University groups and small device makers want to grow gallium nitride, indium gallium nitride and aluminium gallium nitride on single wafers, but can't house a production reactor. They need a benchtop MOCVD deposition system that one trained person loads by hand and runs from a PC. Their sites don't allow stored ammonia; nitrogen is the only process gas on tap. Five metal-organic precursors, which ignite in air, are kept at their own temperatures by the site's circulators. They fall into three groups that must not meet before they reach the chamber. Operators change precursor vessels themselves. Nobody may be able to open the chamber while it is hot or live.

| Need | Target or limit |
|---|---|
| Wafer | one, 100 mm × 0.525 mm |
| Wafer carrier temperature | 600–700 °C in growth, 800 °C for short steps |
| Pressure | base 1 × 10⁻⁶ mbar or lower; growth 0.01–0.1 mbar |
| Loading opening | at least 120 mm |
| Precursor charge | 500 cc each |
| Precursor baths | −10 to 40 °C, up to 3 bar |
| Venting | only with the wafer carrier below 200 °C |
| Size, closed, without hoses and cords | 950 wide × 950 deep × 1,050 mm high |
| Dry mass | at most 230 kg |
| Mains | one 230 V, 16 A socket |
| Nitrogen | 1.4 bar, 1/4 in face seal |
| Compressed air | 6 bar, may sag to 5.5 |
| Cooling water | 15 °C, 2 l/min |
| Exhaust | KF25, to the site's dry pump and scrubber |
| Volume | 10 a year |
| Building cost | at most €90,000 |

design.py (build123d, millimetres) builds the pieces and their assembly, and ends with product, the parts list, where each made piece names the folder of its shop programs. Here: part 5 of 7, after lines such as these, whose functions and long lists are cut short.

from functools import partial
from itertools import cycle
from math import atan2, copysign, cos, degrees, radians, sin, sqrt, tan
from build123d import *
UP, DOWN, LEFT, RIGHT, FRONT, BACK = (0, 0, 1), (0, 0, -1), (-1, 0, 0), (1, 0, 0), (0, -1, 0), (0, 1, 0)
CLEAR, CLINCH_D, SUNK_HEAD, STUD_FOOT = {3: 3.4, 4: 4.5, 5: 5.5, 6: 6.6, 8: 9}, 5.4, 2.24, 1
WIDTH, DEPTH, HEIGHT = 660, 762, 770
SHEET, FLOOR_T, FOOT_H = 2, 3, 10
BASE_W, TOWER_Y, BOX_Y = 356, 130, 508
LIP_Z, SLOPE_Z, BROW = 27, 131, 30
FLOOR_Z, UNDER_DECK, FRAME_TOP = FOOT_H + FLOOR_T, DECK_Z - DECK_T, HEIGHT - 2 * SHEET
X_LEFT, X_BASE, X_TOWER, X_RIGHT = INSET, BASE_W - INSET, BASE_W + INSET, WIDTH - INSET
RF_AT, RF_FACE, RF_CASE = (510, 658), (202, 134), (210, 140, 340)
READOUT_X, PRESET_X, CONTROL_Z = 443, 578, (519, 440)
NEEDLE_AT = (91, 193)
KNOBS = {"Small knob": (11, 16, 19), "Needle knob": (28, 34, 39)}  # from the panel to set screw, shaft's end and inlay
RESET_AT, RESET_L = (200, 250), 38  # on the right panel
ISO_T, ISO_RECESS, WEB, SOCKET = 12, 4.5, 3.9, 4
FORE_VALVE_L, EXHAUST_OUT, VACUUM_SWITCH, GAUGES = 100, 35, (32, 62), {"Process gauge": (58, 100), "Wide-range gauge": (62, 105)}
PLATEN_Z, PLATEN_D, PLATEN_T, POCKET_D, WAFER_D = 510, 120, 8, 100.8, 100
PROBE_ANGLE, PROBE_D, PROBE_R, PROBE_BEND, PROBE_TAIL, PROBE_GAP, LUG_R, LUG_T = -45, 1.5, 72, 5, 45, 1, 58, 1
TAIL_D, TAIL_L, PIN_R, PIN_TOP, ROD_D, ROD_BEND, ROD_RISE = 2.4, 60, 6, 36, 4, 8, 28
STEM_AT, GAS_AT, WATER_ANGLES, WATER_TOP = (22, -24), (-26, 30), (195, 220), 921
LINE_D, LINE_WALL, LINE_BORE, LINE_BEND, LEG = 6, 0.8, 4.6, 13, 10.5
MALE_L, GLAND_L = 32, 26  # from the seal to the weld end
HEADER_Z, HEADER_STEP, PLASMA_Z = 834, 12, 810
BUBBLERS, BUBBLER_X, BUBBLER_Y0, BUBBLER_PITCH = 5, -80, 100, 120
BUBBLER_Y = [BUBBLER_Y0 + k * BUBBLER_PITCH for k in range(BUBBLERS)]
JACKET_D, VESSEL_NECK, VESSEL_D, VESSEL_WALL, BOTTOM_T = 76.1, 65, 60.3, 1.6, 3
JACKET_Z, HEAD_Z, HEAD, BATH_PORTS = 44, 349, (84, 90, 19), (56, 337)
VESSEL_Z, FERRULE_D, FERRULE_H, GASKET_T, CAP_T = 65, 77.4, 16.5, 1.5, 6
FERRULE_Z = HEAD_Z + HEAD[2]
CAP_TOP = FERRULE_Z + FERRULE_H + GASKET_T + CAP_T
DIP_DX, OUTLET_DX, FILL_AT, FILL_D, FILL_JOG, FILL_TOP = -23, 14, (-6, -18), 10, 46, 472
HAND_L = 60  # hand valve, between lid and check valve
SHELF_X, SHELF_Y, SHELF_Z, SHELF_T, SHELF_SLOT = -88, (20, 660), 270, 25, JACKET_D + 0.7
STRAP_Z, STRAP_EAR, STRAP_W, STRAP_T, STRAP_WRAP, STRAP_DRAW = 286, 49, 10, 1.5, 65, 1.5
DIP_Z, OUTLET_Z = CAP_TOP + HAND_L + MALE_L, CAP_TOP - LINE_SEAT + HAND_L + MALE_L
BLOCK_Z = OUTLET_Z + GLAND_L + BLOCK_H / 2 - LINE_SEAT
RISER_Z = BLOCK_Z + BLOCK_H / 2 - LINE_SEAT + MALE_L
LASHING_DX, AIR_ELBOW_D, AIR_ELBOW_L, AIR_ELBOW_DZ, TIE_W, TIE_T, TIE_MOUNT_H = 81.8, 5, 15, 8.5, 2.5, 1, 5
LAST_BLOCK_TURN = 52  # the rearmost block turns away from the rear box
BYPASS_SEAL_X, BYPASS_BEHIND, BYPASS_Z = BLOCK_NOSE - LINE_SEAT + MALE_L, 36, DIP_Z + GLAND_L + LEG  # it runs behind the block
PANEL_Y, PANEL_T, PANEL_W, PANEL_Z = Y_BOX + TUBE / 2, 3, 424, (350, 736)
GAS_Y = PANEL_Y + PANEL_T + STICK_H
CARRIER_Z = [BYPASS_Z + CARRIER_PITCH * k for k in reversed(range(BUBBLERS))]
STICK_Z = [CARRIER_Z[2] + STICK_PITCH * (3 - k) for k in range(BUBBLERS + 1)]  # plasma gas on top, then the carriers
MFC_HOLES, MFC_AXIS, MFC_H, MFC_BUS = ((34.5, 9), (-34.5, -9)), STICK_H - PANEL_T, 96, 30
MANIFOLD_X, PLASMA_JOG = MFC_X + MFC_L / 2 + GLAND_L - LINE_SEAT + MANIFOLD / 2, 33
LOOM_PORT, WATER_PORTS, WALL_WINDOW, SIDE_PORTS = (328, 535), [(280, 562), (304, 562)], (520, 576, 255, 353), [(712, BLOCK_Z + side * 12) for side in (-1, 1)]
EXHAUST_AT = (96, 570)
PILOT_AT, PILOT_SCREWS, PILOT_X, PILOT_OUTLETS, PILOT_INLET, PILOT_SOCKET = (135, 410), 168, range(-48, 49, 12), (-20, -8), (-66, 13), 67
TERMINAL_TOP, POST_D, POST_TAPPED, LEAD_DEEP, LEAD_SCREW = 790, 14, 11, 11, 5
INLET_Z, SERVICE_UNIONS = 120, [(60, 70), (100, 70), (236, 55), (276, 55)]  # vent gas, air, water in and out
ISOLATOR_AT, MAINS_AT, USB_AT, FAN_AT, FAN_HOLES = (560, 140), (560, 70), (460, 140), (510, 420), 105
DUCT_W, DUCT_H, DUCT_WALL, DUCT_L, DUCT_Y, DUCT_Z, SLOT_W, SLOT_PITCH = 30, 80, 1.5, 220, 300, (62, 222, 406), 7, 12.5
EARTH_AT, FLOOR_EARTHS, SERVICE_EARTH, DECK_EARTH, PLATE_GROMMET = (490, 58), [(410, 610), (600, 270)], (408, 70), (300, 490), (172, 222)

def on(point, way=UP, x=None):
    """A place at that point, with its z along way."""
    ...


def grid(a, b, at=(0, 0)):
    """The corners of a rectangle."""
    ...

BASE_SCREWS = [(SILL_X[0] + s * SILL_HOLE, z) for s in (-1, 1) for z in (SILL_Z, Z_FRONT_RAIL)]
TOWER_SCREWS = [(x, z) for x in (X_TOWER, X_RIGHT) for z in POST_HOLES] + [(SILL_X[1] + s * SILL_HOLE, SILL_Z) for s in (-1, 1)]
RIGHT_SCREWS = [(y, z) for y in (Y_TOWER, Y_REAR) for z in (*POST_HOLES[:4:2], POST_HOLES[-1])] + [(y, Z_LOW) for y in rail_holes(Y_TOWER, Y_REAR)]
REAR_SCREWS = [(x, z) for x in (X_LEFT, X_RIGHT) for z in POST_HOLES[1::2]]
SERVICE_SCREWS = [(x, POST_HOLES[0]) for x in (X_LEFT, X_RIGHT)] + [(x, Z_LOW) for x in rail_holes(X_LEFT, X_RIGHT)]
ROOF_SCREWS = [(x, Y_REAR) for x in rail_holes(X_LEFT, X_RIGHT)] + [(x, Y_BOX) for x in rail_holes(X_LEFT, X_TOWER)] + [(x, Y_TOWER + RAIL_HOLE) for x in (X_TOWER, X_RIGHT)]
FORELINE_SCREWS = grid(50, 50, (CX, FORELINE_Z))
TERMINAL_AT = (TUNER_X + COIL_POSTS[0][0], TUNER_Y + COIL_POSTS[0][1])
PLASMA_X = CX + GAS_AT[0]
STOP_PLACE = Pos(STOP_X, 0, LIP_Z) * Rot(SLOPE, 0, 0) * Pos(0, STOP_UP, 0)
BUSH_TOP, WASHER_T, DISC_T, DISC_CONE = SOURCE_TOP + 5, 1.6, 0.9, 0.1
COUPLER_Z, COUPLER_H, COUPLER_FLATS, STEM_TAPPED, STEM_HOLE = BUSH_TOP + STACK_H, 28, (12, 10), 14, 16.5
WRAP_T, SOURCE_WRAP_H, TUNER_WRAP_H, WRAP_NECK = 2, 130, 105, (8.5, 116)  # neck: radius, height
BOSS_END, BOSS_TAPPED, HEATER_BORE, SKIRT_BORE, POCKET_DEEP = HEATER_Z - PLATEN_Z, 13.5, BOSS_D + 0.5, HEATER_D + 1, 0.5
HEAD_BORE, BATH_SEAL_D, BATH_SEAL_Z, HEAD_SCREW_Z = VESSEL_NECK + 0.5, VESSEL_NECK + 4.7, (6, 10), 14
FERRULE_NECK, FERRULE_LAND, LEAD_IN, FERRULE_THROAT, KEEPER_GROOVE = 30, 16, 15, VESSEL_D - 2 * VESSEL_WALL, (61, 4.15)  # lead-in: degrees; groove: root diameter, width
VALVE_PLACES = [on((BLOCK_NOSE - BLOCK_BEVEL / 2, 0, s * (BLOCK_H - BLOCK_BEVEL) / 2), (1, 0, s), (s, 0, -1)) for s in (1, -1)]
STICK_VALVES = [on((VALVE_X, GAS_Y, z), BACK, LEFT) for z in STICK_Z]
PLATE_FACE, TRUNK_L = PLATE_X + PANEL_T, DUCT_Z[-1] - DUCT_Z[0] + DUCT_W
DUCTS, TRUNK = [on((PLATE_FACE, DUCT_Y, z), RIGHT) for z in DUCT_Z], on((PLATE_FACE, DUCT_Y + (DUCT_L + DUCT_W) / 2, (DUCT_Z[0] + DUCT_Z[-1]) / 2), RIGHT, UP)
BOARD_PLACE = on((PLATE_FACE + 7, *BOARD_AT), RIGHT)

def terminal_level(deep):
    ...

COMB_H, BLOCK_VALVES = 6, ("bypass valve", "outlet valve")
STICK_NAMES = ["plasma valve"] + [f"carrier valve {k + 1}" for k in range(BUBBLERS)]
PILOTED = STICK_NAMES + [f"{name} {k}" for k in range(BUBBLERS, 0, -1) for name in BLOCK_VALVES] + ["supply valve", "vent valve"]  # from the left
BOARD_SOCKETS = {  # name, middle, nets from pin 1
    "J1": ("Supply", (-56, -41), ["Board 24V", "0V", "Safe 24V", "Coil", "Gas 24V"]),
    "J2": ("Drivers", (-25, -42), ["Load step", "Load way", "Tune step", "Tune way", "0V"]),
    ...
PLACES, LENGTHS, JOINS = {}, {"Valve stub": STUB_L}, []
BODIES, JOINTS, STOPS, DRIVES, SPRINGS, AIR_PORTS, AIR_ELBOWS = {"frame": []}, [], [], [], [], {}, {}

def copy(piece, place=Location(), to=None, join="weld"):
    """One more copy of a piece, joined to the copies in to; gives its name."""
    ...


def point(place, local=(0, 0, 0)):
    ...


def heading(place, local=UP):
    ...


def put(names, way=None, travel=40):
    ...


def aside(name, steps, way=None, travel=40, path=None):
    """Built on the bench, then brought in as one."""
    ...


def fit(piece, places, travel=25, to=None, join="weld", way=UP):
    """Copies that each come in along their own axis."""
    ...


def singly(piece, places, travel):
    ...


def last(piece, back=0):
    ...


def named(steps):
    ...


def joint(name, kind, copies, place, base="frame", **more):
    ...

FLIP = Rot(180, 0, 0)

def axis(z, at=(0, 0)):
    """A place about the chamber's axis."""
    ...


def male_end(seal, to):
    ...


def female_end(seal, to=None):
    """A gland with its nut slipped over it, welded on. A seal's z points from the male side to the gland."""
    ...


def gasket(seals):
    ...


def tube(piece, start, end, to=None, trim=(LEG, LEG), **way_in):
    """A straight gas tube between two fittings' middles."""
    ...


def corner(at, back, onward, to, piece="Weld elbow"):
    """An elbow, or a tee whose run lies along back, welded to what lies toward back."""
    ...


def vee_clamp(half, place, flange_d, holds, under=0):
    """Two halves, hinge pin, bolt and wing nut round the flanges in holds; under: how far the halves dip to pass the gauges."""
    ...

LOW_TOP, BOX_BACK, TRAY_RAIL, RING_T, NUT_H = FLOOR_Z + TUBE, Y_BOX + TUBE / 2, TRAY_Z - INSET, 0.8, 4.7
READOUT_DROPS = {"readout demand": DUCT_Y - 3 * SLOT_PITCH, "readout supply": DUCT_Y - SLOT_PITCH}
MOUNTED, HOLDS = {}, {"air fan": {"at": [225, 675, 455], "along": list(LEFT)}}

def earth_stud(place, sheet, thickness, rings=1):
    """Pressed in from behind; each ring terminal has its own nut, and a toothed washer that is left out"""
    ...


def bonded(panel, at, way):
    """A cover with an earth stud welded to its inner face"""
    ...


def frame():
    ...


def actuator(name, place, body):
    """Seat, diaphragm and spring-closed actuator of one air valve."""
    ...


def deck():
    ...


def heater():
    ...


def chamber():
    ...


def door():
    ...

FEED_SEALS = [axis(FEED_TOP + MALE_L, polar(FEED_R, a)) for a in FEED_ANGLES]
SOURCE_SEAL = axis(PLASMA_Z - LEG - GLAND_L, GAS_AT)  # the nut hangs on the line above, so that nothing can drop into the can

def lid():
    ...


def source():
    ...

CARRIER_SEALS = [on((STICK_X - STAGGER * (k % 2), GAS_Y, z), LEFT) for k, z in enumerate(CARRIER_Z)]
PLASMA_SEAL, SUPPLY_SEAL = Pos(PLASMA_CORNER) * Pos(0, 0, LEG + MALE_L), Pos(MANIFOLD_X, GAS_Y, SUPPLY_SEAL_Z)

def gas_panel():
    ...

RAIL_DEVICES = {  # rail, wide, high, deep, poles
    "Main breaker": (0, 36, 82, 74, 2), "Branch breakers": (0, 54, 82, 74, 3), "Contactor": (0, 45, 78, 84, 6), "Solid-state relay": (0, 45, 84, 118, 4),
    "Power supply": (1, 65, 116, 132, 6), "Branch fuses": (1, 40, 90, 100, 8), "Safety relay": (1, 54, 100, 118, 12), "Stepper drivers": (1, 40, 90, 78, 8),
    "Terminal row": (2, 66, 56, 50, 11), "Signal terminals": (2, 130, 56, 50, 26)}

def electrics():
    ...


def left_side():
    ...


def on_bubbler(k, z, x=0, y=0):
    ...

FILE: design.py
def bubbler(k):
    """Bath and bubbler of one precursor. They slide in from the left, and are lifted into the nuts of the lines."""
    at = partial(on_bubbler, k)
    shell = copy("Jacket tube", at(JACKET_Z))
    bath = put(shell) + fit("Jacket bottom", at(JACKET_Z), to=shell, way=DOWN) + fit("Tube fitting", [at(z, VESSEL_WALL - JACKET_D / 2) * on((0, 0, 0), LEFT) for z in BATH_PORTS], to=shell)
    bath += fit("Jacket head", at(HEAD_Z), to=shell) + fit("Bath O-ring", at(HEAD_Z + sum(BATH_SEAL_Z) / 2), to=last("Jacket head"), join="snap")  # it springs into its groove
    can = copy("Bubbler can", at(VESSEL_Z))
    vessel = put(can) + fit("Bubbler bottom", at(VESSEL_Z), to=can, way=DOWN) + fit("Ferrule", at(FERRULE_Z), to=can)
    cap = copy("Bubbler lid", at(CAP_TOP - CAP_T))
    inlet, outlet, fill = at(DIP_Z, DIP_DX), at(OUTLET_Z, OUTLET_DX), at(FILL_TOP, FILL_AT[0] - FILL_JOG, FILL_AT[1])
    below = Pos(0, 0, -MALE_L - HAND_L)  # from a joint's seal to its hand valve's lower end
    top = put(cap) + tube("Dip tube", point(inlet), point(at(VESSEL_Z + 10, DIP_DX)), cap, (MALE_L + HAND_L, 0))
    top += fit("Hand valve", inlet * below, to=last("Dip tube")) + fit("Inlet check valve", inlet, to=last("Hand valve"))
    top += fit("Hand valve", outlet * below * Rot(0, 0, 180), to=cap)  # the handles look apart, so that fingers go round them
    top += fit("Outlet check valve", outlet, to=last("Hand valve")) + fit("Fill tube", at(CAP_TOP, *FILL_AT), to=cap)
    top += aside(f"fill gland {k + 1}", put(copy("Fill gland", fill, last("Fill tube"))) + fit("Fill nut", fill * Pos(0, 0, 31) * FLIP, 50), UP) + fit("Fill gasket", fill * Pos(0, 0, 31)) + fit("Fill plug", fill * Pos(0, 0, 31.7))
    vessel += fit("Ferrule gasket", at(FERRULE_Z + FERRULE_H)) + aside(f"bubbler lid {k + 1}", top, UP, 330)
    vessel += vee_clamp("Ferrule clamp half", at(FERRULE_Z + FERRULE_H + GASKET_T / 2), FERRULE_D, [last("Ferrule"), cap])
    bath += aside(f"bubbler {k + 1}", vessel, UP, 320) + fit("Set screw M4x10", [at(HEAD_Z + HEAD_SCREW_Z) * on((side * (KEEPER_GROOVE[0] / 2 + 10), 0, 0), (side, 0, 0)) for side in (-1, 1)])
    steps = aside(f"bath {k + 1}", bath + gasket([inlet, outlet]), path=[(0, 0, -15), (-150, 0, 0)]) + put(copy("Jacket strap", at(STRAP_Z), shell, "clamp"), LEFT, 50)
    return steps + fit("Screw M4x16", [at(STRAP_Z, SHELF_X - BUBBLER_X - STRAP_DRAW - STRAP_T, s * STRAP_EAR) * on((0, 0, 0), LEFT) for s in (-1, 1)])


def block_valves(k, tee):
    """Outlet valve and bypass valve. The bypass's weld to the tee is the last, made with both nuts on a dummy lid."""
    middle, rearmost = on_bubbler(k, BLOCK_Z, OUTLET_DX), BUBBLER_Y[k] > BOX_Y
    place, pipe = middle * Rot(0, 0, LAST_BLOCK_TURN * rearmost), "Rear bypass tube" if rearmost else "Bypass tube"
    body, side, elbow = copy("Valve block", place), place * on((BYPASS_SEAL_X, 0, 0), RIGHT), place * Pos(BYPASS_SEAL_X + GLAND_L + LEG, 0)
    steps = put(body) + female_end(on_bubbler(k, OUTLET_Z, OUTLET_DX), body) + male_end(place * Pos(0, 0, RISER_Z - BLOCK_Z), body) + male_end(side, body)
    for name, pocket in zip(BLOCK_VALVES, VALVE_PLACES):
        steps += actuator(f"{name} {k + 1}", place * pocket, body)
    bypass = female_end(side) + corner(point(elbow), heading(place, LEFT), heading(place, BACK), last("Face seal gland"))
    bypass += put(copy(pipe, middle, [last("Weld elbow"), tee]), heading(place, BACK))
    MOUNTED[f"bypass {k + 1}"] = last(pipe), elbow * on((LINE_D / 2, 2 * LEG, 0), RIGHT, BACK)
    steps += gasket(side) + aside(f"bypass {k + 1}", bypass, heading(side), 15)
    for name, up in zip(BLOCK_VALVES, (1, -1)):
        steps += fit("Air elbow", place * on((LASHING_DX + up * AIR_ELBOW_D / 2, (LINE_D + AIR_ELBOW_D) / 2, -up * AIR_ELBOW_DZ), (0, 0, up), BACK), way=DOWN)
        AIR_ELBOWS[f"{name} {k + 1}"] = last("Air elbow")
    lashing = copy("Cable tie", place * Pos(LASHING_DX, 0, 0), [last("Face seal gland"), last("Air elbow"), last("Air elbow", 1)], "tie")
    return aside(f"valve block {k + 1}", steps + [{"put": [lashing], "in_place": "tied"}], BACK)


def carrier_line(k):
    """From a carrier valve, out, along and down to a tee, which leads to the dip tube and to the valve block. All of it stays when the bubbler comes off."""
    x, y, z = BUBBLER_X + DIP_DX, BUBBLER_Y[k], CARRIER_Z[k]
    along, back = (FRONT, BACK) if y < GAS_Y else (BACK, FRONT)
    outrun = ("Carrier outrun", "Short outrun")[k % 2]
    line = female_end(CARRIER_SEALS[k]) + tube(outrun, point(CARRIER_SEALS[k]), (x, GAS_Y, z), last("Face seal gland"), (GLAND_L, LEG)) + corner((x, GAS_Y, z), RIGHT, along, last(outrun))
    line += tube(f"Carrier run {k + 1}", (x, GAS_Y, z), (x, y, z), last("Weld elbow")) + corner((x, y, z), back, DOWN, last(f"Carrier run {k + 1}"), "Weld elbow" if z > BYPASS_Z else "Weld tee")
    if z > BYPASS_Z:
        line += tube(f"Carrier drop {k + 1}", (x, y, z), (x, y, BYPASS_Z), last("Weld elbow")) + corner((x, y, BYPASS_Z), UP, BACK, last(f"Carrier drop {k + 1}"), "Weld tee")
    line += female_end(on_bubbler(k, DIP_Z, DIP_DX), last("Weld tee")) + block_valves(k, last("Weld tee"))
    return gasket(CARRIER_SEALS[k]) + aside(f"carrier line {k + 1}", line, LEFT, 200)


def top_lines():
    """Bubblers 1 and 2, 3, and 4 and 5 each feed one ring."""
    steps, x0 = [], BUBBLER_X + OUTLET_DX
    for n, (letter, members, feed) in enumerate(zip("ABC", ((0, 1), (2,), (4, 3)), FEED_SEALS)):
        x, (fx, fy, _) = x0 + 2 * LEG + n * HEADER_STEP, point(feed)
        seals = [Pos(x0, BUBBLER_Y[k], RISER_Z) for k in members]
        line = female_end(feed) + corner((fx, fy, HEADER_Z), DOWN, LEFT, last("Face seal gland")) + tube(f"Cross line {letter}", (fx, fy, HEADER_Z), (x, fy, HEADER_Z), last("Weld elbow"))
        line += fit("Weld elbow" if n else "Weld tee", on((x, fy, HEADER_Z), BACK, RIGHT), to=last(f"Cross line {letter}"), way=LEFT)
        node, start = named(line)[-1], fy
        for k, seal in sorted(zip(members, seals), key=lambda each: each[0]):
            y = BUBBLER_Y[k]
            line += tube(f"Header {k + 1}", (x, start, HEADER_Z), (x, y, HEADER_Z), node)
            line += corner((x, y, HEADER_Z), FRONT if y > start else BACK, LEFT, last(f"Header {k + 1}"), "Weld tee" if k == 3 else "Weld elbow")
            if n:
                node, start = named(line)[-1], y
                line += tube(f"Branch {letter}", (x, y, HEADER_Z), (x0, y, HEADER_Z), node)
            line += corner((x0, y, HEADER_Z), RIGHT, DOWN, named(line)[-1]) + tube("Riser", (x0, y, HEADER_Z), point(seal), last("Weld elbow"), (LEG, GLAND_L)) + female_end(seal, last("Riser"))
        steps += gasket(seals + [feed]) + aside(f"precursor line {letter}", line, UP, 250)
    return steps


def roof_lines():
    rear, front = (PLASMA_X, GAS_Y, PLASMA_Z), (*point(SOURCE_SEAL)[:2], PLASMA_Z)
    line = female_end(PLASMA_SEAL) + tube("Plasma riser", point(PLASMA_SEAL), rear, last("Face seal gland"), (GLAND_L, LEG)) + corner(rear, DOWN, FRONT, last("Plasma riser"))
    line += tube("Plasma line", rear, front, last("Weld elbow")) + corner(front, BACK, DOWN, last("Plasma line")) + female_end(SOURCE_SEAL, last("Weld elbow"))
    steps = fit("Roof", Location(), 40) + fit("Roof grommet", Pos(*EXHAUST_AT, FRAME_TOP + SHEET), to="Roof-1", join="snap")
    steps += fit("Panel screw", [Pos(*at, FRAME_TOP + SHEET) for at in ROOF_SCREWS]) + fit("Face seal gasket", [PLASMA_SEAL, SOURCE_SEAL], 40)
    steps += aside("plasma gas line", line, UP, 80)
    steps += fit("RF lead", axis(0, STEM_AT), 30) + fit("Set screw M3x4", [axis(COUPLER_Z + COUPLER_H - LEAD_SCREW, STEM_AT) * on((4 + LINE_D / 2, 0, 0), RIGHT), Pos(*TERMINAL_AT, TERMINAL_TOP - LEAD_SCREW) * on((-4 - LINE_D / 2, 0, 0), LEFT)], 10)
    steps += [{"put": [copy("Loop sleeve", axis(0, STEM_AT))], "in_place": "threaded"}]  # slid on before the lead is fitted
    wraps = [copy("Source wrap", axis(BUSH_TOP, STEM_AT), last("RF lead"), "glue"), copy("Tuner wrap", Pos(*TERMINAL_AT, TERMINAL_TOP), last("RF lead"), "glue")]
    steps += [{"put": names, "in_place": "wound"} for names in (wraps, [copy("Lead wrap", axis(0, STEM_AT), last("RF lead"), "glue")])]
    return steps + [{"put": [copy("Wrap tie", axis(BUSH_TOP + WRAP_NECK[1], STEM_AT), wraps[0], "tie")], "in_place": "tied"}]


def control_knob(name, piece, grip, place, turns):
    """A panel-mounted unit, set to the middle of its turns, with its nut and knob."""
    unit, (screw, _, inlay) = [copy(piece, place), copy(piece + " shaft", place)], KNOBS[grip]
    knob = fit(grip, place, inlay) + fit("Set screw M3x6", place * on((8.5, 0, screw), RIGHT), 10) + fit("Knob cap", place * Pos(0, 0, inlay), 10, last(grip), "glue")
    joint(name, "hinge", unit[1:] + named(knob), place, holds_by=unit, range=[-180 * turns, 180 * turns])
    return put(unit, heading(place, DOWN), inlay + 10) + fit("Nut M10", place, inlay) + knob


def panels():
    def rear(at):
        return on((at[0], DEPTH, at[1]), BACK)

    behind = Pos(0, 0, -SHEET) * FLIP
    tower = bonded("Tower front", (540, TOWER_Y + SHEET, 180), BACK)
    for name, z in zip(("load preset", "tune preset"), CONTROL_Z):
        place = on((READOUT_X, TOWER_Y, z), FRONT)
        tower += fit("Readout", place, 110) + fit("Readout clip", place, 110, last("Readout"), "clamp", DOWN) + control_knob(name, "Potentiometer", "Small knob", on((PRESET_X, TOWER_Y, z), FRONT), 10)
    stop = [copy("Stop switch", STOP_PLACE), copy("Stop button", STOP_PLACE)]
    joint("emergency stop", "slide", stop[1:], STOP_PLACE, range=[-4, 0], holds_by=stop)  # it latches when pushed and is turned to release
    STOPS.append({"joint": "emergency stop", "at": -4, "between": stop[::-1]})
    tower += fit("Stop guard", STOP_PLACE) + put(stop, heading(STOP_PLACE), 70) + fit("Nut M22", STOP_PLACE * behind) + fit("Stop contacts", STOP_PLACE, 15, way=DOWN)
    steps = aside("tower front", tower, FRONT, 160) + fit("Panel screw", [on((x, TOWER_Y if z > SLOPE_Z else 0, z), FRONT) for x, z in TOWER_SCREWS], 9)
    base = put(copy("Base front")) + control_knob("vent needle", "Needle valve", "Needle knob", on((NEEDLE_AT[0], 0, NEEDLE_AT[1]), FRONT), 5)
    steps += aside("base front", base, FRONT, 140) + fit("Panel screw", [on((x, 0, z), FRONT) for x, z in BASE_SCREWS])
    service = put(copy("Service panel")) + fit("Hose union", [rear(at) for at in SERVICE_UNIONS]) + fit("Nut M12", [rear(at) * behind for at in SERVICE_UNIONS])
    head = [copy("Isolator plate", rear(ISOLATOR_AT)), copy("Isolator handle", rear(ISOLATOR_AT))]
    joint("isolator", "hinge", head[1:], rear(ISOLATOR_AT), range=[0, 90], holds_by=head)
    service += put(head, BACK, 30) + fit("USB socket", rear(USB_AT), 30) + fit("Nut M22", [rear(at) * behind for at in (ISOLATOR_AT, USB_AT)], 30) + fit("Isolator", rear(ISOLATOR_AT), way=DOWN)
    service += fit("Mains gland", rear(MAINS_AT)) + fit("Nut M16", rear(MAINS_AT) * behind) + earth_stud(rear(SERVICE_EARTH) * FLIP, "Service panel-1", SHEET, 2)
    steps += aside("service panel", service, BACK, 90) + fit("Panel screw", [rear(at) for at in SERVICE_SCREWS + FORELINE_SCREWS]) + fit("Bulkhead nut", rear((MANIFOLD_X, INLET_Z)), 35)
    steps += singly("Duct cover", DUCTS, 100) + fit("Trunk cover", TRUNK, 100, "Trunk duct-1", "snap")
    JOINS.extend([f"Duct cover-{k + 1}", f"Duct-{k + 1}", "snap"] for k in range(len(DUCTS)))
    fan = [copy("Fan", rear(FAN_AT)), copy("Fan rotor", rear(FAN_AT))]
    joint("fan", "hinge", fan[1:], rear(FAN_AT) * Pos(0, 0, -14))
    DRIVES.append({"joint": "fan", "by": fan, "rated": 0.01, "peak": 0.02, "speed": 15000})
    back = bonded("Rear panel", (360, DEPTH - SHEET, 250), FRONT) + put(fan, FRONT) + fit("Fan screw", [rear(at) for at in grid(FAN_HOLES, FAN_HOLES, FAN_AT)], 40)
    guard = rear(FAN_AT) * Pos(0, 0, -27) * FLIP
    back += fit("Fan guard", guard) + fit("Lock nut M4", [guard * Pos(*at, SHEET) for at in grid(FAN_HOLES, FAN_HOLES)])
    steps += aside("rear panel", back, BACK) + fit("Panel screw", [rear(at) for at in REAR_SCREWS])
    reset = on((WIDTH, *RESET_AT), RIGHT)
    side = bonded("Right panel", (WIDTH - SHEET, 400, 150), LEFT) + fit("Reset button", reset, 45) + fit("Nut M22", reset * behind, 45)
    return steps + aside("right panel", side, RIGHT) + fit("Panel screw", [on((WIDTH, *at), RIGHT) for at in RIGHT_SCREWS])


ORDER = frame() + deck() + heater() + fit("Wafer", axis(PLATEN_Z - POCKET_DEEP), to="Platen-1", join="rests") + chamber() + door() + lid() + source() + electrics() + gas_panel() + left_side()
CARRIER_LINES = [carrier_line(k) for k in range(BUBBLERS)]  # a block goes in before the lines that pass it
ORDER += [step for line in CARRIER_LINES[-2::-1] + CARRIER_LINES[-1:] for step in line] + top_lines() + [step for k in range(BUBBLERS) for step in bubbler(k)] + roof_lines() + panels()


# ---------------------------------------------------------------- hoses and cables

def port(name, at, out, by="fitting", row=None, pitch=0):
    """An end on a copy; at, out and row are in the piece's coordinates."""
    piece, number = name.rsplit("-", 1)
    place = PLACES[piece][int(number) - 1]
    end = {"on": name, "by": by, "at": point(place, at), "out": heading(place, out)}
    return {**end, **({"row": heading(place, row)} if row else {}), **({"pitch": pitch} if pitch else {})}


def outside(union):
    return port(f"Hose union-{union}", (0, 0, 9), UP)


def inside(union):
    return port(f"Hose union-{union}", (0, 0, -20), DOWN)


def air_port(valve):
    return port(AIR_PORTS[valve], (0, 0, 13), UP)


def pilot(valve):
    station, outlet = divmod(PILOTED.index(valve), len(PILOT_OUTLETS))
    return port("Pilot manifold-1", (PILOT_X[station], PILOT_OUTLETS[outlet], 50), UP)


def behind_pilot(valve, y, rise=0):
    x, _, z = pilot(valve)["at"]
    return x, y, z + rise


def air_elbow(valve, out=RIGHT):
    return port(AIR_ELBOWS[valve], [AIR_ELBOW_L * v for v in out], out)


def terminals(piece, first, count=1, side=1):
    """So many of a rail unit's terminals, above or below; on the upright rail, toward the duct or the rear."""
    _, wide, high, deep, poles = RAIL_DEVICES[piece]
    return port(piece + "-1", (wide * (first + count / 2) / poles, side * high / 2, terminal_level(deep)), (0, side, 0), "ferrule", RIGHT, wide / poles)


def comb_terminal():
    _, wide, high, deep, poles = RAIL_DEVICES["Branch breakers"]
    return port("Comb busbar-1", (wide / poles / 2, high / 2 + COMB_H, terminal_level(deep)), BACK, "ferrule")


def socket(ref):
    return {"board": "IO board-1", "ref": ref}


def ring(stud, height, out):
    return port(stud, (0, 0, height), out, "ring M5", UP)


def feedthrough_pins(piece, side, by):
    return port(piece + " feedthrough-1", (0, 0, PIN_TOP if side > 0 else -52), (0, 0, side), by, RIGHT, 2 * PIN_R if piece == "Power" else 4)


def readout_terminals(k, x, y=0):
    return port(f"Readout-{k}", (x, y, -100), DOWN, "ferrule", RIGHT, 5)


def bus_socket(k, side):
    return port(f"Flow controller-{k}", (side * MFC_BUS, 0, MFC_H + SOCKET), UP, "M8 4")


# Cores: net, colour, amps
def supply_cores(branch, amps):
    return [(branch + " 24V", "red", amps), ("0V", "black", amps)]


def mains_cores(live, amps, neutral="N"):
    return [(live, "brown", amps), (neutral, "blue", amps), ("PE", "green-yellow", 0)]


def signal_cores(*nets, amps=0.05):
    colours = "white brown green yellow grey pink blue red black violet grey-pink red-blue white-green brown-green white-yellow yellow-brown white-grey grey-brown white-pink pink-brown"  # DIN 47100
    return [(net, colour, amps) for net, colour in zip(nets, colours.split())]


def socket_cores(ref, amps=0.05):
    return signal_cores(*BOARD_SOCKETS[ref][2], amps=amps)


def stepper_cores(name):
    return [(f"{name} {phase}", colour, 1.2) for phase, colour in zip(("A+", "A-", "B+", "B-"), ("black", "green", "red", "blue"))]


def cable(kind, d, cores, start, end, way=(), first=0, **more):
    """Led over the points and tie mounts in way; first: the pins at its start that another cable takes."""
    pins = [[net, str(first + k), str(k), colour, amps] for k, (net, colour, amps) in enumerate(cores, 1)]
    return start, way, end, {"kind": kind, "d": d, **({"cores": pins} if pins else {}), **more}


def wires(size, cores, start, end, way=(), first=0):
    return cable(size, bundle([WIRE_D[size]] * len(cores)), cores, start, end, way, first)


def bundle(sizes):
    return sum(sizes) if len(sizes) < 3 else 1.2 * sqrt(sum(d * d for d in sizes))


def tie(name, d):
    mount, place = MOUNTED[name]
    return {"tie": mount, "at": point(place, (0, 0, d / 2)), "along": heading(place, RIGHT)}


def harness(name, *leads, after="RF lead-1", **style):
    """Cables and wires; between the tie mounts that they share they run as one."""
    ends, holds, runs, conductors, lengths = {}, {}, {}, {}, iter(FREE_LENGTHS.get(name, ()))

    def letter(end):
        key = next((key for key, known in ends.items() if known == end), chr(ord("a") + len(ends)))
        ends[key] = end
        return key

    for start, way, end, lead in leads:
        a, b = letter(start), letter(end)
        run = [a]
        for stop in (*way, b):
            run.append(stop if isinstance(stop, str) else list(stop))
            if isinstance(stop, str):
                if (run[0], stop) not in runs:
                    runs[run[0], stop] = {"via": [run[0], next(lengths, 0), *run[1:]], **style}
                elif run[0] in MOUNTED or run[0] in HOLDS:
                    runs[run[0], stop].setdefault("cover", "grey spiral")
                run = [stop]
        for stop in (stop for stop in way if isinstance(stop, str)):
            holds[stop] = HOLDS.get(stop) or tie(stop, bundle([other["d"] for _, its_way, _, other in leads if stop in its_way]))
        if lead["kind"] in WIRE_D:
            conductors.setdefault("wires", []).extend([net, f"{a}.{i}", f"{b}.{j}", f"{lead['kind']} {colour}", amps] for net, i, j, colour, amps in lead["cores"])
        else:
            conductors.setdefault("cables", []).append({**lead, "from": a, "to": b})
    return {"name": name, "after": after, "ends": ends, "holds": holds, "runs": list(runs.values()), **conductors}


def into_duct(end, lane):
    """The duct next to an end, and the points that lead through its nearest slot."""
    if "board" in end:
        bend = Vector(point(BOARD_PLACE, (*BOARD_SOCKETS[end["ref"]][1], 36)))
    else:
        bend = Vector(end["at"]) + Vector(end["out"]) * (9 if end["on"][:-2] in (*RAIL_DEVICES, "Comb busbar") else 32)
    duct = min(DUCTS + [TRUNK], key=lambda place: abs((place.inverse() * Pos(bend)).position.Y) + 1000 * ((place is TRUNK) != (bend.Y > TRUNK.position.Y)))
    x, y, z = (duct.inverse() * Pos(bend)).position
    return duct, [point(Pos(bend))] + [point(duct, (SLOT_PITCH * round(x / SLOT_PITCH), across, max(z, 15))) for across in (copysign(DUCT_W / 2 + 3, y), lane)]


def ducted(name, size, cores, start, end, after="@electrics plate", way=(), enters=None, mostly=None):
    """Single wires, dressed through the ducts; a way leads them into the duct that they enter. Long ones name the duct that holds most of them."""
    lane = next(LANES) if WIRE_D[size] <= 3 else {"2.5 mm2": 0, "4 mm2": -6}[size]
    onward, out = into_duct(end, lane)
    duct, points = (enters or onward, list(way)) if way else into_duct(start, lane)
    corners = [(near[0], TRUNK.position.Y - lane, near[2]) for place, near in ((duct, points[-1]), (onward, out[-1])) if duct is not onward and place is not TRUNK]
    laid = harness(name, wires(size, cores, start, end, points + corners + out[::-1]), after=after, dressed=True)
    laid["runs"][-1].update({"in": mostly} if mostly else {})
    return laid


def from_upper_readout(name, cores, x, mount, end):
    """Across to the plate, down it under a tie, and through a slot into the top duct."""
    y, z, tied = READOUT_DROPS[mount], CONTROL_Z[0], PLATE_FACE + TIE_MOUNT_H + WIRE_D["0.34 mm2"]
    way = [(READOUT_X + x, y, z), (tied, y, z), mount, (tied, y, 445), (tied + 8, y, 430), (tied + 8, y, DUCT_Z[-1])]
    return ducted(name, "0.34 mm2", cores, readout_terminals(1, x), end, LATE, way, DUCTS[-1], "Trunk duct-1")


def loom(name, size, *hoses, after="RF lead-1", colour="white"):
    return harness(name, *(cable(f"{colour} PU hose {size[0]}x{size[1]}", size[0], [], *each, colour=colour) for each in hoses), after=after)


def hose(name, size, start, end, way=(), after="RF lead-1", colour="white"):
    return loom(name, size, (start, end, way), after=after, colour=colour)


def air_loop(k, valve, side):
    way = [point(PLACES["Valve block"][k], (LASHING_DX + x, 0, side * z)) for x, z in ((-8, 68), (12, 50))]
    name = f"{valve.capitalize()} air {k + 1}"
    FREE_LENGTHS[name] = [97]
    return hose(name, AIR_HOSE, air_port(f"{valve} {k + 1}"), air_elbow(f"{valve} {k + 1}", UP), way, colour="orange")


def mains_cord():
    x, z = MAINS_AT
    outer, inner, live, drop, along, rise = FREE_LENGTHS["Mains cord"]
    cores = mains_cores("Mains", 13, "Mains N")
    ends = {"site": {"by": "open", "at": [x, DEPTH + 120, z], "out": list(FRONT)}, "strip": {"by": "strip", "at": [x, DEPTH - 35, z], "along": list(FRONT)},
            "switch": port("Isolator-1", (0, 30, -55), BACK, "ferrule", RIGHT, 16), "earth": ring("Earth stud-3", PANEL_T, FRONT)}
    holds = {"gland": {"by": "Mains gland-1", "at": [x, DEPTH + 12, z], "along": list(FRONT)}, **{name: tie(name, WIRE_D["2.5 mm2"]) for name in ("earth rear", "earth front")}}
    return {"name": "Mains cord", "after": LATE, "ends": ends, "holds": holds,
            "runs": [["site", outer, "gland", inner, "strip"], {"via": ["strip", live, "switch"], "cover": "sleeve"}, ["strip", drop, [530, 700, 50], "earth rear", along, "earth front", rise, [392, 550, 52], "earth"]],
            "cables": [{"kind": "3x2.5 cable", "d": 8.5, "from": "site", "to": "strip", "cores": [[net, str(k), str(k), colour, amps] for k, (net, colour, amps) in enumerate(cores, 1)]}],
            "wires": [[net, f"strip.{k}", to, "2.5 mm2 " + colour, amps] for k, to, (net, colour, amps) in zip((1, 2, 3), ("switch.1", "switch.2", "earth.1"), cores)]}


# From end to tie to end
FREE_LENGTHS = {
    "Water to source": [490, 240, 580], "Water from source": [495, 240, 440],
    "Bubbler air": [135, 126, 400, 265, 130, 135, 135, 130, 140, 135, 145, 410, 150, 410, 155, 370, 165, 375, 165],
    "Rear bypass valve air": [110], "Rear outlet valve air": [110], "Rear bypass valve pilot": [270], "Rear outlet valve pilot": [310],
    "Stick valve air": [180, 100, 190, 185, 155, 190, 125, 190, 180, 200, 145, 235, 115], "Supply valve air": [135], "Vent valve air": [300, 130, 200, 220], "Air supply": [425],
    "Water drain": [51], "Vent gas supply": [230, 175, 150, 275], "Vent gas": [225],
    "Mains cord": [110, 47, 46, 135, 130, 135], "Panel bond": [285], "Tower front bond": [300], "Rear panel bond": [290], "Right panel bond": [290],
    "Isolator lead": [415], "Generator cord": [300, 240, 195], "Transformer primary": [340],
    "Heater leads": [455, 120, 150, 145, 205, 360], "Thermocouple tails": [52], "Readout link": [110], "Nitrogen signal": [310],
    "Thermocouples": [385, 405, 390, 325], "Flow signal": [320], "Fan supply": [325],
    "Tuner and covers": [180, 115, 280, 170, 225, 135, 225, 315, 130, 265, 230], "Presets": [270, 155, 200],
    "Vacuum": [210, 380, 110, 185, 200, 240, 165, 210, 270, 210, 185, 115, 180, 175], "Gas box": [115, 240, 305, 160, 415], "Flow bus 1": [112], "Flow bus 2": [112],
    "Flow bus 3": [112], "Flow bus 4": [112], "Flow bus 5": [112], "Generator control": [210, 195], "USB": [265, 275, 180, 305], "RF cable": [485],
}

WIRE_D = {"AWG24": 1.4, "0.34 mm2": 1.5, "0.75 mm2": 2.3, "1.5 mm2": 3, "2.5 mm2": 3.7, "4 mm2": 4.2, "10 mm2 silicone": 6.5}
AIR_HOSE, WIDE_HOSE, LATE, LANES = (4, 2.5), (6, 4), "Bulkhead nut-1", cycle((-3, 0, 3))
BUBBLER_WAYS = [[(42, 190, BLOCK_Z), "bypass 2", (44, 300, BLOCK_Z), "bypass 3", (90, 410, 525), (290, 420, 525)], [(40, 310, BLOCK_Z), "bypass 3"], [(70, 425, 555), (280, 440, 548)], [(60, 499, 545), (150, 470, 545), (290, 460, 540)]]

# Air, 5.5 bar: each valve has its own pilot. Carrier and outlet valve run a bubbler; the carrier valve alone charges it before a layer; carrier and bypass valve flush
# line, riser and ring with clean nitrogen. Before a bubbler comes off, its two hand valves are shut, then both its joints are pumped out and refilled in turn through bypass and outlet valve.
# The front bubblers' hoses are tied back, 30 from the chamber's hot wall. Water, 2 l/min: up to the source, and back through the flow switch.
HOSES = [
    *[air_loop(k, valve, side) for k in range(BUBBLERS) for valve, side in zip(BLOCK_VALVES, (1, -1))],
    loom("Bubbler air", AIR_HOSE, *[(air_elbow(valve), pilot(valve), [*way, "wall air", (328, 575, 530), (300, 660, 485), "air fan", behind_pilot(valve, 640, 8)])
                                    for k, way in enumerate(BUBBLER_WAYS, 1) for valve in (f"{name} {k}" for name in BLOCK_VALVES)]),
    *[hose(f"Rear {name} air", AIR_HOSE, air_elbow(f"{name} {BUBBLERS}"), outside(k), [(-58, 690, z)]) for k, (name, (_, z)) in enumerate(zip(BLOCK_VALVES, SIDE_PORTS), 1)],
    # The water hoses run unbroken through the wall, down to the joints under the splash guard
    hose("Water to source", WIDE_HOSE, port("Water elbow-1", (0, 0, -12), DOWN), inside(5),
         [(122, 312, 830), (170, 370, 700), (265, 440, 580), "wall up", (280, 580, 545), "water up", (280, 610, 290), (275, 570, 190), (236, 550, 100), (236, 600, 55)], LATE),
    hose("Water from source", WIDE_HOSE, port("Water elbow-2", (0, 0, -12), DOWN), port("Flow switch-1", (0, -48, 20), FRONT),
         [(165, 305, 820), (215, 360, 710), (295, 435, 580), "wall return", (304, 580, 545), "water return", (304, 600, 290), (276, 545, 90)]),
    # Inside the cabinet
    *[hose(f"Rear {name} pilot", AIR_HOSE, pilot(f"{name} {BUBBLERS}"), inside(k), [behind_pilot(f"{name} {BUBBLERS}", 660), (105, 705 + 10 * k, 460), (70, 715, z - 7)])
      for k, (name, (_, z)) in enumerate(zip(BLOCK_VALVES, SIDE_PORTS), 1)],
    loom("Stick valve air", AIR_HOSE, *[(pilot(name), air_port(name), [behind_pilot(name, 635, -8), (35, 675, 405), "air low", *["air high"] * (k < 3), (place.position.X, 660, STICK_Z[k] - 10)])
                                        for k, (name, place) in enumerate(zip(STICK_NAMES, STICK_VALVES))]),
    hose("Supply valve air", AIR_HOSE, pilot("supply valve"), air_port("supply valve"), [(220, 650, 445)]),
    hose("Vent valve air", AIR_HOSE, pilot("vent valve"), air_port("vent valve"), [(183, 625, 412), (225, 650, 340), (260, 590, 290), "vent rail", "vent rear", "vent front", (310, 130, 215)]),
    hose("Air supply", WIDE_HOSE, inside(4), port("Pilot manifold-1", (*PILOT_INLET, 30), UP), [(100, 680, 110), (78, 650, 290), (70, 615, 378)], LATE),
    hose("Water drain", WIDE_HOSE, inside(6), port("Flow switch-1", (0, 48, 20), BACK), after=LATE),
    hose("Vent gas supply", WIDE_HOSE, inside(3), port("Needle valve-1", (-26, 0, -34), LEFT), ["vent gas rear", "vent gas middle", "vent gas front", (25, 70, 130)], LATE),
    hose("Vent gas", WIDE_HOSE, port("Needle valve-1", (26, 0, -34), RIGHT), port("Tube fitting-1", (0, 0, 42), UP), [(170, 40, 150), (178, 80, 90)], LATE),
]

# Mains, 230 V 13 A: cord, isolator, main breaker, comb busbar, three branch breakers. The first feeds the 24 V supply (2.5 A); the second, by the contactor, the
# generator (3 A); the third, by contactor and solid-state relay, the transformer (7 A) and so the heater (48 V 31 A).
# 24 V 20 A, by four fuses: turbo; stepper drivers; safety relay and board; fan and readouts. The upper readout drives the solid-state relay.
# The lower one's limit contact, the flow switch, both cover switches and the nitrogen switch form the interlock loop. It and the stop button drop all three outputs
# of the safety relay, which stay off until the reset button is pressed and let go; the relay takes a reset only while the contactor's mirror contact shows it open.
# The vacuum switch is the door's interlock, and drops two outputs: Gas 24V and the contactor, whose coil current also passes the board's vacuum relay. Gas 24V feeds
# the pilots of supply, plasma gas and bubblers, and as a second channel beside the contactor it enables the solid-state relay and the generator.
# So gas, heater and generator run only while the atmosphere keeps the door shut, whatever the computer asks.
# The third output, Safe 24V, stays on at atmosphere. It feeds the vent's pilot through two contacts in series: the upper readout's, closed while the platen
# is under 150 C, and the turbo drive's, closed under half speed. So the chamber can't be vented, nor its door opened, while the platen is hot.
# After a stop the turbo runs on, to keep the precursors pumped, and fan and enclosed steppers keep their supply. The solid-state relay limits the cold heater's current.
# Frame, deck, electrics plate and the four covers round the mains wiring have their own earth wires; the other panels are earthed by their screws, on masked seats.
#   load or sensor            drive or input             harness
#   heater                    transformer                Heater leads, then feedthrough and nickel rods
#   twin thermocouple         both readouts              Thermocouple tails, Thermocouples
#   generator                 contactor; board J7        Generator cord, Generator control; RF cable to the tuner
#   tuner's two steppers      drivers, from board J2     Load phases, Tune phases, Tuner and covers
#   presets                   board J3                   Presets
#   turbo                     first fuse; board J5       Turbo feed, Vacuum
#   foreline valve, gauges    board J4, J6               Vacuum
#   gas pilots                Gas 24V, by board J8       Board supply, Gas box
#   vent pilot                Vent 24V, by board J8      Board supply, Readout link, Vacuum, Gas box
#   set point and reading     board J11                  Readout link
#   flow controllers          board J9                   Gas box, Flow bus
#   stop and reset buttons    safety relay               Stop signal, Reset signal
#   contactor                 safety relay               Contactor coil, Contactor feedback
#   solid-state relay         readout; safety relay      Relay control, Heater enable
#   nitrogen switch           interlock loop             Nitrogen signal
#   vacuum switch             safety relay               Vacuum interlock
#   flow and cover switches   interlock loop             Flow signal, Tuner and covers
#   fan                       fourth fuse                Control feed, Fan supply
EARTH, SWITCHED = [("PE", "green-yellow", 0)], mains_cores("Switched", 13, "Switched N")[:2]
PANEL_WIRES = [
    ducted("Earth link", "2.5 mm2", EARTH, ring("Earth stud-3", PANEL_T + RING_T + NUT_H, BACK), terminals("Terminal row", 0)),
    ducted("Breaker input", "2.5 mm2", SWITCHED, terminals("Terminal row", 2, 2), terminals("Main breaker", 0, 2, -1)),
    ducted("Breaker feed", "2.5 mm2", [("L", "brown", 13)], terminals("Main breaker", 0), comb_terminal()),
    ducted("Neutral", "2.5 mm2", [("N", "blue", 13)], terminals("Terminal row", 5), terminals("Main breaker", 1)),
    ducted("Supply branch", "1.5 mm2", [("L supply", "brown", 2.5)], terminals("Branch breakers", 0, 1, -1), terminals("Power supply", 0, 1, -1), mostly="Duct-2"),
    ducted("Supply return", "1.5 mm2", mains_cores("L supply", 2.5)[1:], terminals("Terminal row", 8, 2), terminals("Power supply", 1, 2, -1)),
    ducted("Generator branch", "1.5 mm2", [("L generator", "brown", 3)], terminals("Branch breakers", 1, 1, -1), terminals("Contactor", 0, 1, -1)),
    ducted("Heater branch", "1.5 mm2", [("L heater", "brown", 7)], terminals("Branch breakers", 2, 1, -1), terminals("Contactor", 1, 1, -1)),
    ducted("Generator feed", "1.5 mm2", [("Generator on", "brown", 3)], terminals("Contactor", 0), terminals("Terminal row", 7)),
    ducted("Relay feed", "1.5 mm2", [("Heater on", "brown", 7)], terminals("Contactor", 1), terminals("Solid-state relay", 0)),
    ducted("Transformer feed", "1.5 mm2", [("Primary", "brown", 7)], terminals("Solid-state relay", 1), terminals("Terminal row", 4)),
    ducted("Fuse feed", "4 mm2", supply_cores("Main", 13), terminals("Power supply", 4, 2, -1), terminals("Branch fuses", 4, 2, -1)),
    ducted("Turbo feed", "1.5 mm2", supply_cores("Turbo", 7.5), terminals("Branch fuses", 0, 2), terminals("Signal terminals", 0, 2), mostly="Trunk duct-1"),
    ducted("Driver feed", "0.75 mm2", supply_cores("Driver", 2.4), terminals("Branch fuses", 2, 2), terminals("Stepper drivers", 0, 2)),
    ducted("Safety feed", "0.75 mm2", supply_cores("Board", 2), terminals("Branch fuses", 4, 2), terminals("Safety relay", 0, 2)),
    ducted("Control feed", "0.75 mm2", supply_cores("Control", 0.5), terminals("Branch fuses", 6, 2), terminals("Signal terminals", 7, 2), mostly="Trunk duct-1"),
    ducted("Board supply", "0.75 mm2", supply_cores("Board", 1.9) + socket_cores("J1", 0.3)[2:], socket("J1"), terminals("Safety relay", 6, 5)),
    ducted("Step signals", "AWG24", socket_cores("J2"), socket("J2"), terminals("Stepper drivers", 3, 5)),
    ducted("Contactor coil", "0.75 mm2", supply_cores("Contactor", 0.2), terminals("Safety relay", 0, 2, -1), terminals("Contactor", 2, 2)),
    ducted("Contactor feedback", "0.34 mm2", signal_cores("Mirror 1", "Mirror 2"), terminals("Safety relay", 2, 2, -1), terminals("Contactor", 4, 2)),
    ducted("Heater enable", "0.34 mm2", supply_cores("Gas", 0.02), terminals("Safety relay", 10, 2, -1), terminals("Solid-state relay", 2, 2)),
    ducted("Interlock loop", "0.34 mm2", signal_cores("Loop 5", "Loop 0"), terminals("Safety relay", 8, 2, -1), terminals("Signal terminals", 24, 2)),
    *[ducted(f"{name} phases", "0.34 mm2", stepper_cores(name), terminals("Stepper drivers", 4 * k, 4, -1), terminals("Signal terminals", 11 + 4 * k, 4)) for k, name in enumerate(("Load", "Tune"))],
    from_upper_readout("Heater control", supply_cores("Control", 0.15), 0, "readout supply", terminals("Signal terminals", 9, 2)),
    from_upper_readout("Relay control", signal_cores("Demand+", "Demand-"), -15, "readout demand", terminals("Solid-state relay", 0, 2, -1)),
    ducted("Heater limit", "0.34 mm2", supply_cores("Control", 0.15) + signal_cores("Loop 0", "Loop 1"), readout_terminals(2, -8), terminals("Signal terminals", 2, 4), LATE, mostly="Trunk duct-1"),
    ducted("Stop signal", "0.34 mm2", signal_cores("Stop A1", "Stop A2", "Stop B1", "Stop B2"), port("Stop contacts-1", (0, 19, -36), BACK, "ferrule", RIGHT, 7), terminals("Safety relay", 2, 4), LATE,
           [(597, 160, 108), (560, 175, 20), "stop low", (393, 175, 20), (393, 160, 140), (393, 145, 155), "stop middle", "stop high", (393, 145, 406), (400, 190, 406)]),
    ducted("Vacuum interlock", "0.34 mm2", signal_cores("Vacuum 1", "Vacuum 2"), port("Vacuum switch-1", (0, 0, -VACUUM_SWITCH[1]), DOWN, "lead"), terminals("Safety relay", 4, 2, -1), LATE,
           [(X_BASE, 116, 286), "switch", (X_BASE, 180, 288), (X_BASE, 180, 218), (370, 176, 218), (410, 176, 218), (410, 200, 220)]),
    ducted("Reset signal", "0.34 mm2", signal_cores("Reset 1", "Reset 2"), port("Reset button-1", (0, 0, -RESET_L), DOWN, "spade 2.8", RIGHT, 7), terminals("Safety relay", 6, 2, -1), LATE,
           [(570, *RESET_AT), (570, 200, 190), (500, 172, 160), (393, 172, 162), "reset", (393, 172, 200), (440, 180, 200), (440, 180, 225), (440, 205, 225)]),
]
DOWN_TO_PUMP = "vacuum", (475, 590, 490), (440, 595, 350), "pump"
DOWN_TO_BUS = "gas box", (440, 590, 535), (375, 580, 490), "bus"
CABLES = [
    mains_cord(),
    harness("Frame bond", wires("2.5 mm2", EARTH, terminals("Terminal row", 0, 1, -1), ring("Earth stud-1", FLOOR_T, FRONT), [(408, 550, 98), (410, 570, 17)]), dressed=True),
    harness("Panel bond", wires("2.5 mm2", EARTH, terminals("Terminal row", 1, 1, -1), ring("Earth stud-4", SHEET, BACK), [(408, 640, 70), (408, 735, 115)]), after=LATE),
    harness("Tower front bond", wires("2.5 mm2", EARTH, ring("Earth stud-2", FLOOR_T, FRONT), ring("Weld stud-1", STUD_FOOT, BACK), [(590, 215, 35), (545, 200, 100)]), after=LATE),
    harness("Rear panel bond", wires("2.5 mm2", EARTH, ring("Earth stud-4", SHEET + RING_T + NUT_H, FRONT), ring("Weld stud-2", STUD_FOOT, FRONT), [(385, 745, 46), (350, 735, 95), (345, 720, 170)]), after=LATE),
    harness("Right panel bond", wires("2.5 mm2", EARTH, ring("Earth stud-2", FLOOR_T + RING_T + NUT_H, BACK), ring("Weld stud-3", STUD_FOOT, BACK), [(595, 350, 30), (615, 400, 80)]), after=LATE),
    harness("Deck bond", wires("2.5 mm2", EARTH, terminals("Terminal row", 10, 1, -1), ring("Earth screw-1", -RING_T, BACK), [(408, 541, 158), (352, 541, 158), (352, 500, 158), (352, 500, 270), (324, 490, 285), (324, 490, 317)]), dressed=True),
    harness("Isolator lead", cable("2x2.5 cable", 7.8, SWITCHED, port("Isolator-1", (0, -30, -55), FRONT, "ferrule", RIGHT, 16), terminals("Terminal row", 2, 2, -1), [(510, 715, 240), (420, 690, 170), (408, 610, 113)]), after=LATE),
    harness("Generator cord", cable("3x1 cable", 6.5, mains_cores("Generator on", 3), terminals("Terminal row", 7, 3, -1), port("RF generator-1", (-60, -35, -RF_CASE[2] - SHEET - 3), DOWN, "C13"),
                                    [(420, 590, 165), (440, 580, 260), "cord low", (480, 545, 470), "cord", (470, 600, 630)])),
    harness("Transformer primary", cable("3x1.5 cable", 7.4, mains_cores("Primary", 7), terminals("Terminal row", 4, 3, -1), port("Transformer-1", (-15, 0, 152), UP, "ferrule", RIGHT, 15), [(412, 615, 140), (430, 625, 220), (470, 610, 250)])),
    harness("Heater leads", wires("10 mm2 silicone", signal_cores("Heater A", "Heater B", amps=31), port("Transformer-1", (22.5, 0, 152), UP, "ferrule", RIGHT, 15), feedthrough_pins("Power", -1, "screw"),
                                  [(510, 640, 235), (410, 680, 200), (355, 700, 80), "heater drop", "heater rear", "heater middle", "heater front", "heater foot", (150, 115, 80), (150, 142, 200)])),
    harness("Thermocouple tails", cable("4x0.25 ceramic-beaded cable", 3.2, signal_cores("Couple 1+", "Couple 1-", "Couple 2+", "Couple 2-", amps=0.001), feedthrough_pins("Thermocouple", 1, "screw"),
                                        port("Thermocouple-1", (PROBE_R, 0, -PROBE_TAIL), DOWN, "lead"), colour="white"), after="@heater"),
    harness("Readout link", cable("4x0.25 screened cable", 5.3, socket_cores("J11"), socket("J11"), readout_terminals(1, 0, -7)), after=LATE),
    harness("Nitrogen signal", cable("2x0.34 cable", 4, signal_cores("Loop 4", "Loop 5"), terminals("Signal terminals", 23, 2, -1), port("Nitrogen switch-1", (0, 0, -VACUUM_SWITCH[1]), DOWN, "lead"), [(420, 590, 283), (350, 660, 285)])),
    harness("Thermocouples", *[cable("2x0.25 screened cable", 4.2, signal_cores(f"Couple {k}+", f"Couple {k}-"), port("Thermocouple feedthrough-1", (0, 18 - 12 * k, -52), DOWN, "screw", RIGHT, 6), readout_terminals(k, 15),
                                     [(245, 155, 230), (360, *PLATE_GROMMET), (400, *PLATE_GROMMET), (425, 168, 270), "couples", (400, 200, z - 5), (410, 285, z + 25), (455, 300, z + 10)]) for k, z in enumerate(CONTROL_Z, 1)], after=LATE),
    harness("Flow signal", cable("2x0.34 cable", 4, signal_cores("Loop 1", "Loop 2"), terminals("Signal terminals", 5, 2, -1), port("Flow switch-1", (10, -30, 40), FRONT, "lead"), [(390, 590, 190), (325, 575, 135), (298, 552, 85)])),
    harness("Fan supply", cable("2x0.34 cable", 4, supply_cores("Control", 0.2), terminals("Signal terminals", 7, 2, -1), port("Fan-1", (-45, 60, -14), BACK, "lead"), [(408, 600, 215), (450, 730, 290)]), after="Rear panel-1"),
    harness("Tuner and covers",
            *[cable("4x0.34 cable", 5, stepper_cores(name), terminals("Signal terminals", 11 + 4 * k, 4, -1), port(f"Stepper-{k + 1}", (0, 0, -40), DOWN, "lead"), [(402, 575, 275), "tuner low", "tuner high", *way])
              for k, (name, way) in enumerate((("Load", [(400, 580, 525), (350, 650, 480)]), ("Tune", [(430, 575, 530), (425, 630, 495)])))],
            *[cable("2x0.34 cable", 4, signal_cores(f"Loop {k + 1}", f"Loop {k + 2}"), terminals("Signal terminals", 17 + 2 * k, 2, -1), port(f"Cover switch-{k}", (0, 46, 7), BACK, "lead"),
                    [(402, 562, 295), "tuner low", "tuner high", (460, 560, 510), (530, 560, 510), f"cover {k}", way]) for k, way in ((1, (500, 690, 715)), (2, (640, 580, 715)))]),
    harness("Presets", *[wires("AWG24", socket_cores("J3", 0.001)[3 * k:3 * k + 3], socket("J3"), port(f"Potentiometer-{k + 1}", (0, 0, -18), DOWN, "solder", RIGHT, 6), [(450, 320, 550), (480, 190, 552), "presets", (600, 190, z + 25)], 3 * k)
                         for k, z in enumerate(CONTROL_Z)], after=LATE, cover="braid"),
    harness("Vacuum",
            cable("2x0.25 cable", 3.8, socket_cores("J4", 0.4), socket("J4"), port("Foreline valve-1", (0, 62, FORE_VALVE_L / 2 + 22), UP, "M8 3"), [(460, 420, 480), *DOWN_TO_PUMP, "foreline", (185, 510, 250)]),
            cable("5x0.25 screened cable", 5.7, socket_cores("J5"), socket("J5"), port("Turbo pump-1", (42, -80, -136), RIGHT, "M12 5"), [(460, 430, 480), *DOWN_TO_PUMP, (305, 550, 255), (335, 510, 200), "turbo rear", "turbo front", (340, 170, 182)]),
            cable("2x1.5 cable", 6.5, supply_cores("Turbo", 7.5), terminals("Signal terminals", 0, 2, -1), port("Turbo pump-1", (42, -80, -166), RIGHT, "M12 power"), [(375, 590, 172), (335, 540, 180), "turbo rear", "turbo front", (340, 170, 155)]),
            *[cable("4x0.25 screened cable", 5.3, socket_cores("J6", 0.1)[4 * k:4 * k + 4], socket("J6"), port(gauge + "-1", (0, 0, -length - SOCKET), DOWN, "M12 4"), [(460, 445, 480), *DOWN_TO_PUMP, *way], 4 * k)
              for k, ((gauge, (_, length)), way) in enumerate(zip(GAUGES.items(), (["foreline", "gauge", (60, 530, 265)], [(285, 535, 255)])))]),
    harness("Gas box", cable("20x0.25 cable", 9.1, socket_cores("J8", 0.02)[:-2] + socket_cores("J8", 0.3)[-2:], socket("J8"), port("Pilot manifold-1", (PILOT_SOCKET, 0, 24), UP, "D-sub 25", BACK), [(440, 455, 538), *DOWN_TO_BUS, (320, 590, 355), (230, 655, 385)]),
            cable("4x0.25 screened cable", 5.3, socket_cores("J9", 1), socket("J9"), bus_socket(6, -1), [(445, 450, 490), *DOWN_TO_BUS, (345, 600, 365), (230, 725, 480)])),
    *[harness(f"Flow bus {k}", cable("4x0.25 screened cable", 5.3, socket_cores("J9", 0.17 * k), bus_socket(k + 1, 1), bus_socket(k, -1))) for k in range(1, BUBBLERS + 1)],
    harness("Generator control", cable("7x0.25 screened cable", 6.2, socket_cores("J7"), socket("J7"), port("RF generator-1", (-10, 0, -RF_CASE[2] - SHEET - 5), DOWN, "D-sub 15", RIGHT), [(500, 430, 540), "generator", (520, 580, 605)])),
    harness("USB", cable("USB cable", 4, [], socket("J10"), port("USB socket-1", (0, 0, -26), DOWN, "USB-A"), [(540, 400, 540), "USB top", (630, 680, 535), "USB high", "USB low", (580, 680, 215), (470, 670, 165)], amps=0.1), after=LATE),
    harness("RF cable", cable("RG400 coax", 5, [], *(port(f"N plug-{k}", (0, 0, 30), UP, "mould") for k in (1, 2)), [(455, 620, 670), (450, 690, 540), (380, 660, 470)], amps=2.5)),
]


def copies(piece, shape):
    return [place * shape for place in PLACES[piece]]


# ---------------------------------------------------------------- materials and bought units

S235, DC01, AL6061, AL5052, ALUMINA = "mild steel S235", "steel DC01", "aluminium 6061-T6", "aluminium 5052-H32", "ceramic Al2O3"
ALLOY625, MOLYBDENUM, NICKEL, SS301, SS174PH, BORON_NITRIDE = "nickel alloy 625", "molybdenum", "nickel alloy 200", "stainless spring steel 301", "stainless steel 17-4PH", "ceramic BN"
SS304, SS304L, SS316L, SS310 = (f"stainless steel {grade}" for grade in ("304", "304L", "316L", "310"))
PAINT, STEEL, BLACK_ANODISED, BLACK, WHITE, GREY = "#c4c3a6 paint", "stainless steel", "black anodised", "black plastic", "white plastic", "light grey plastic"
TURBO = "turbomolecular pump 260 l/s with brushless motor, drive and speed contact, ISO-K100, 24 V 180 W"
STEPPER, CAPACITOR = "stepper motor NEMA 17, 24 V 1.2 A, 0.4 N m", "variable vacuum capacitor 500 pF 5 kV, ten turns"
GENERATOR, FAN = "RF generator 13.56 MHz 300 W, 230 V 700 W", "fan 120 x 25 with brushless motor, 24 V 4 W"
POTENTIOMETER, NEEDLE_VALVE, STOP = "ten-turn potentiometer 10k", "panel needle valve 6 mm", "emergency stop switch, latching, 40 mushroom"
ISOLATOR_HEAD = "rotary switch head 22 mm, detents every quarter turn"
FACE_SEAL = (14.29, 1.411)  # 9/16-18


def made(material, finish=STEEL, **more):
    return {"material": material, "finish": finish, **more}


def bought(name, finish, grams, **more):
    return {"bought": name, "finish": finish, "grams": grams, **more}


def standard(name, finish=STEEL):
    return {"bought": name, "finish": finish}


def seal(size):
    return {"bought": f"ORING {size}", "finish": "black rubber", "material": "rubber FKM"}


def thread(male, d, pitch, start, end, at=(0, 0), place=Location()):
    return {"male": male, "d": d, "pitch": pitch, "from": point(place, (*at, start)), "to": point(place, (*at, end))}
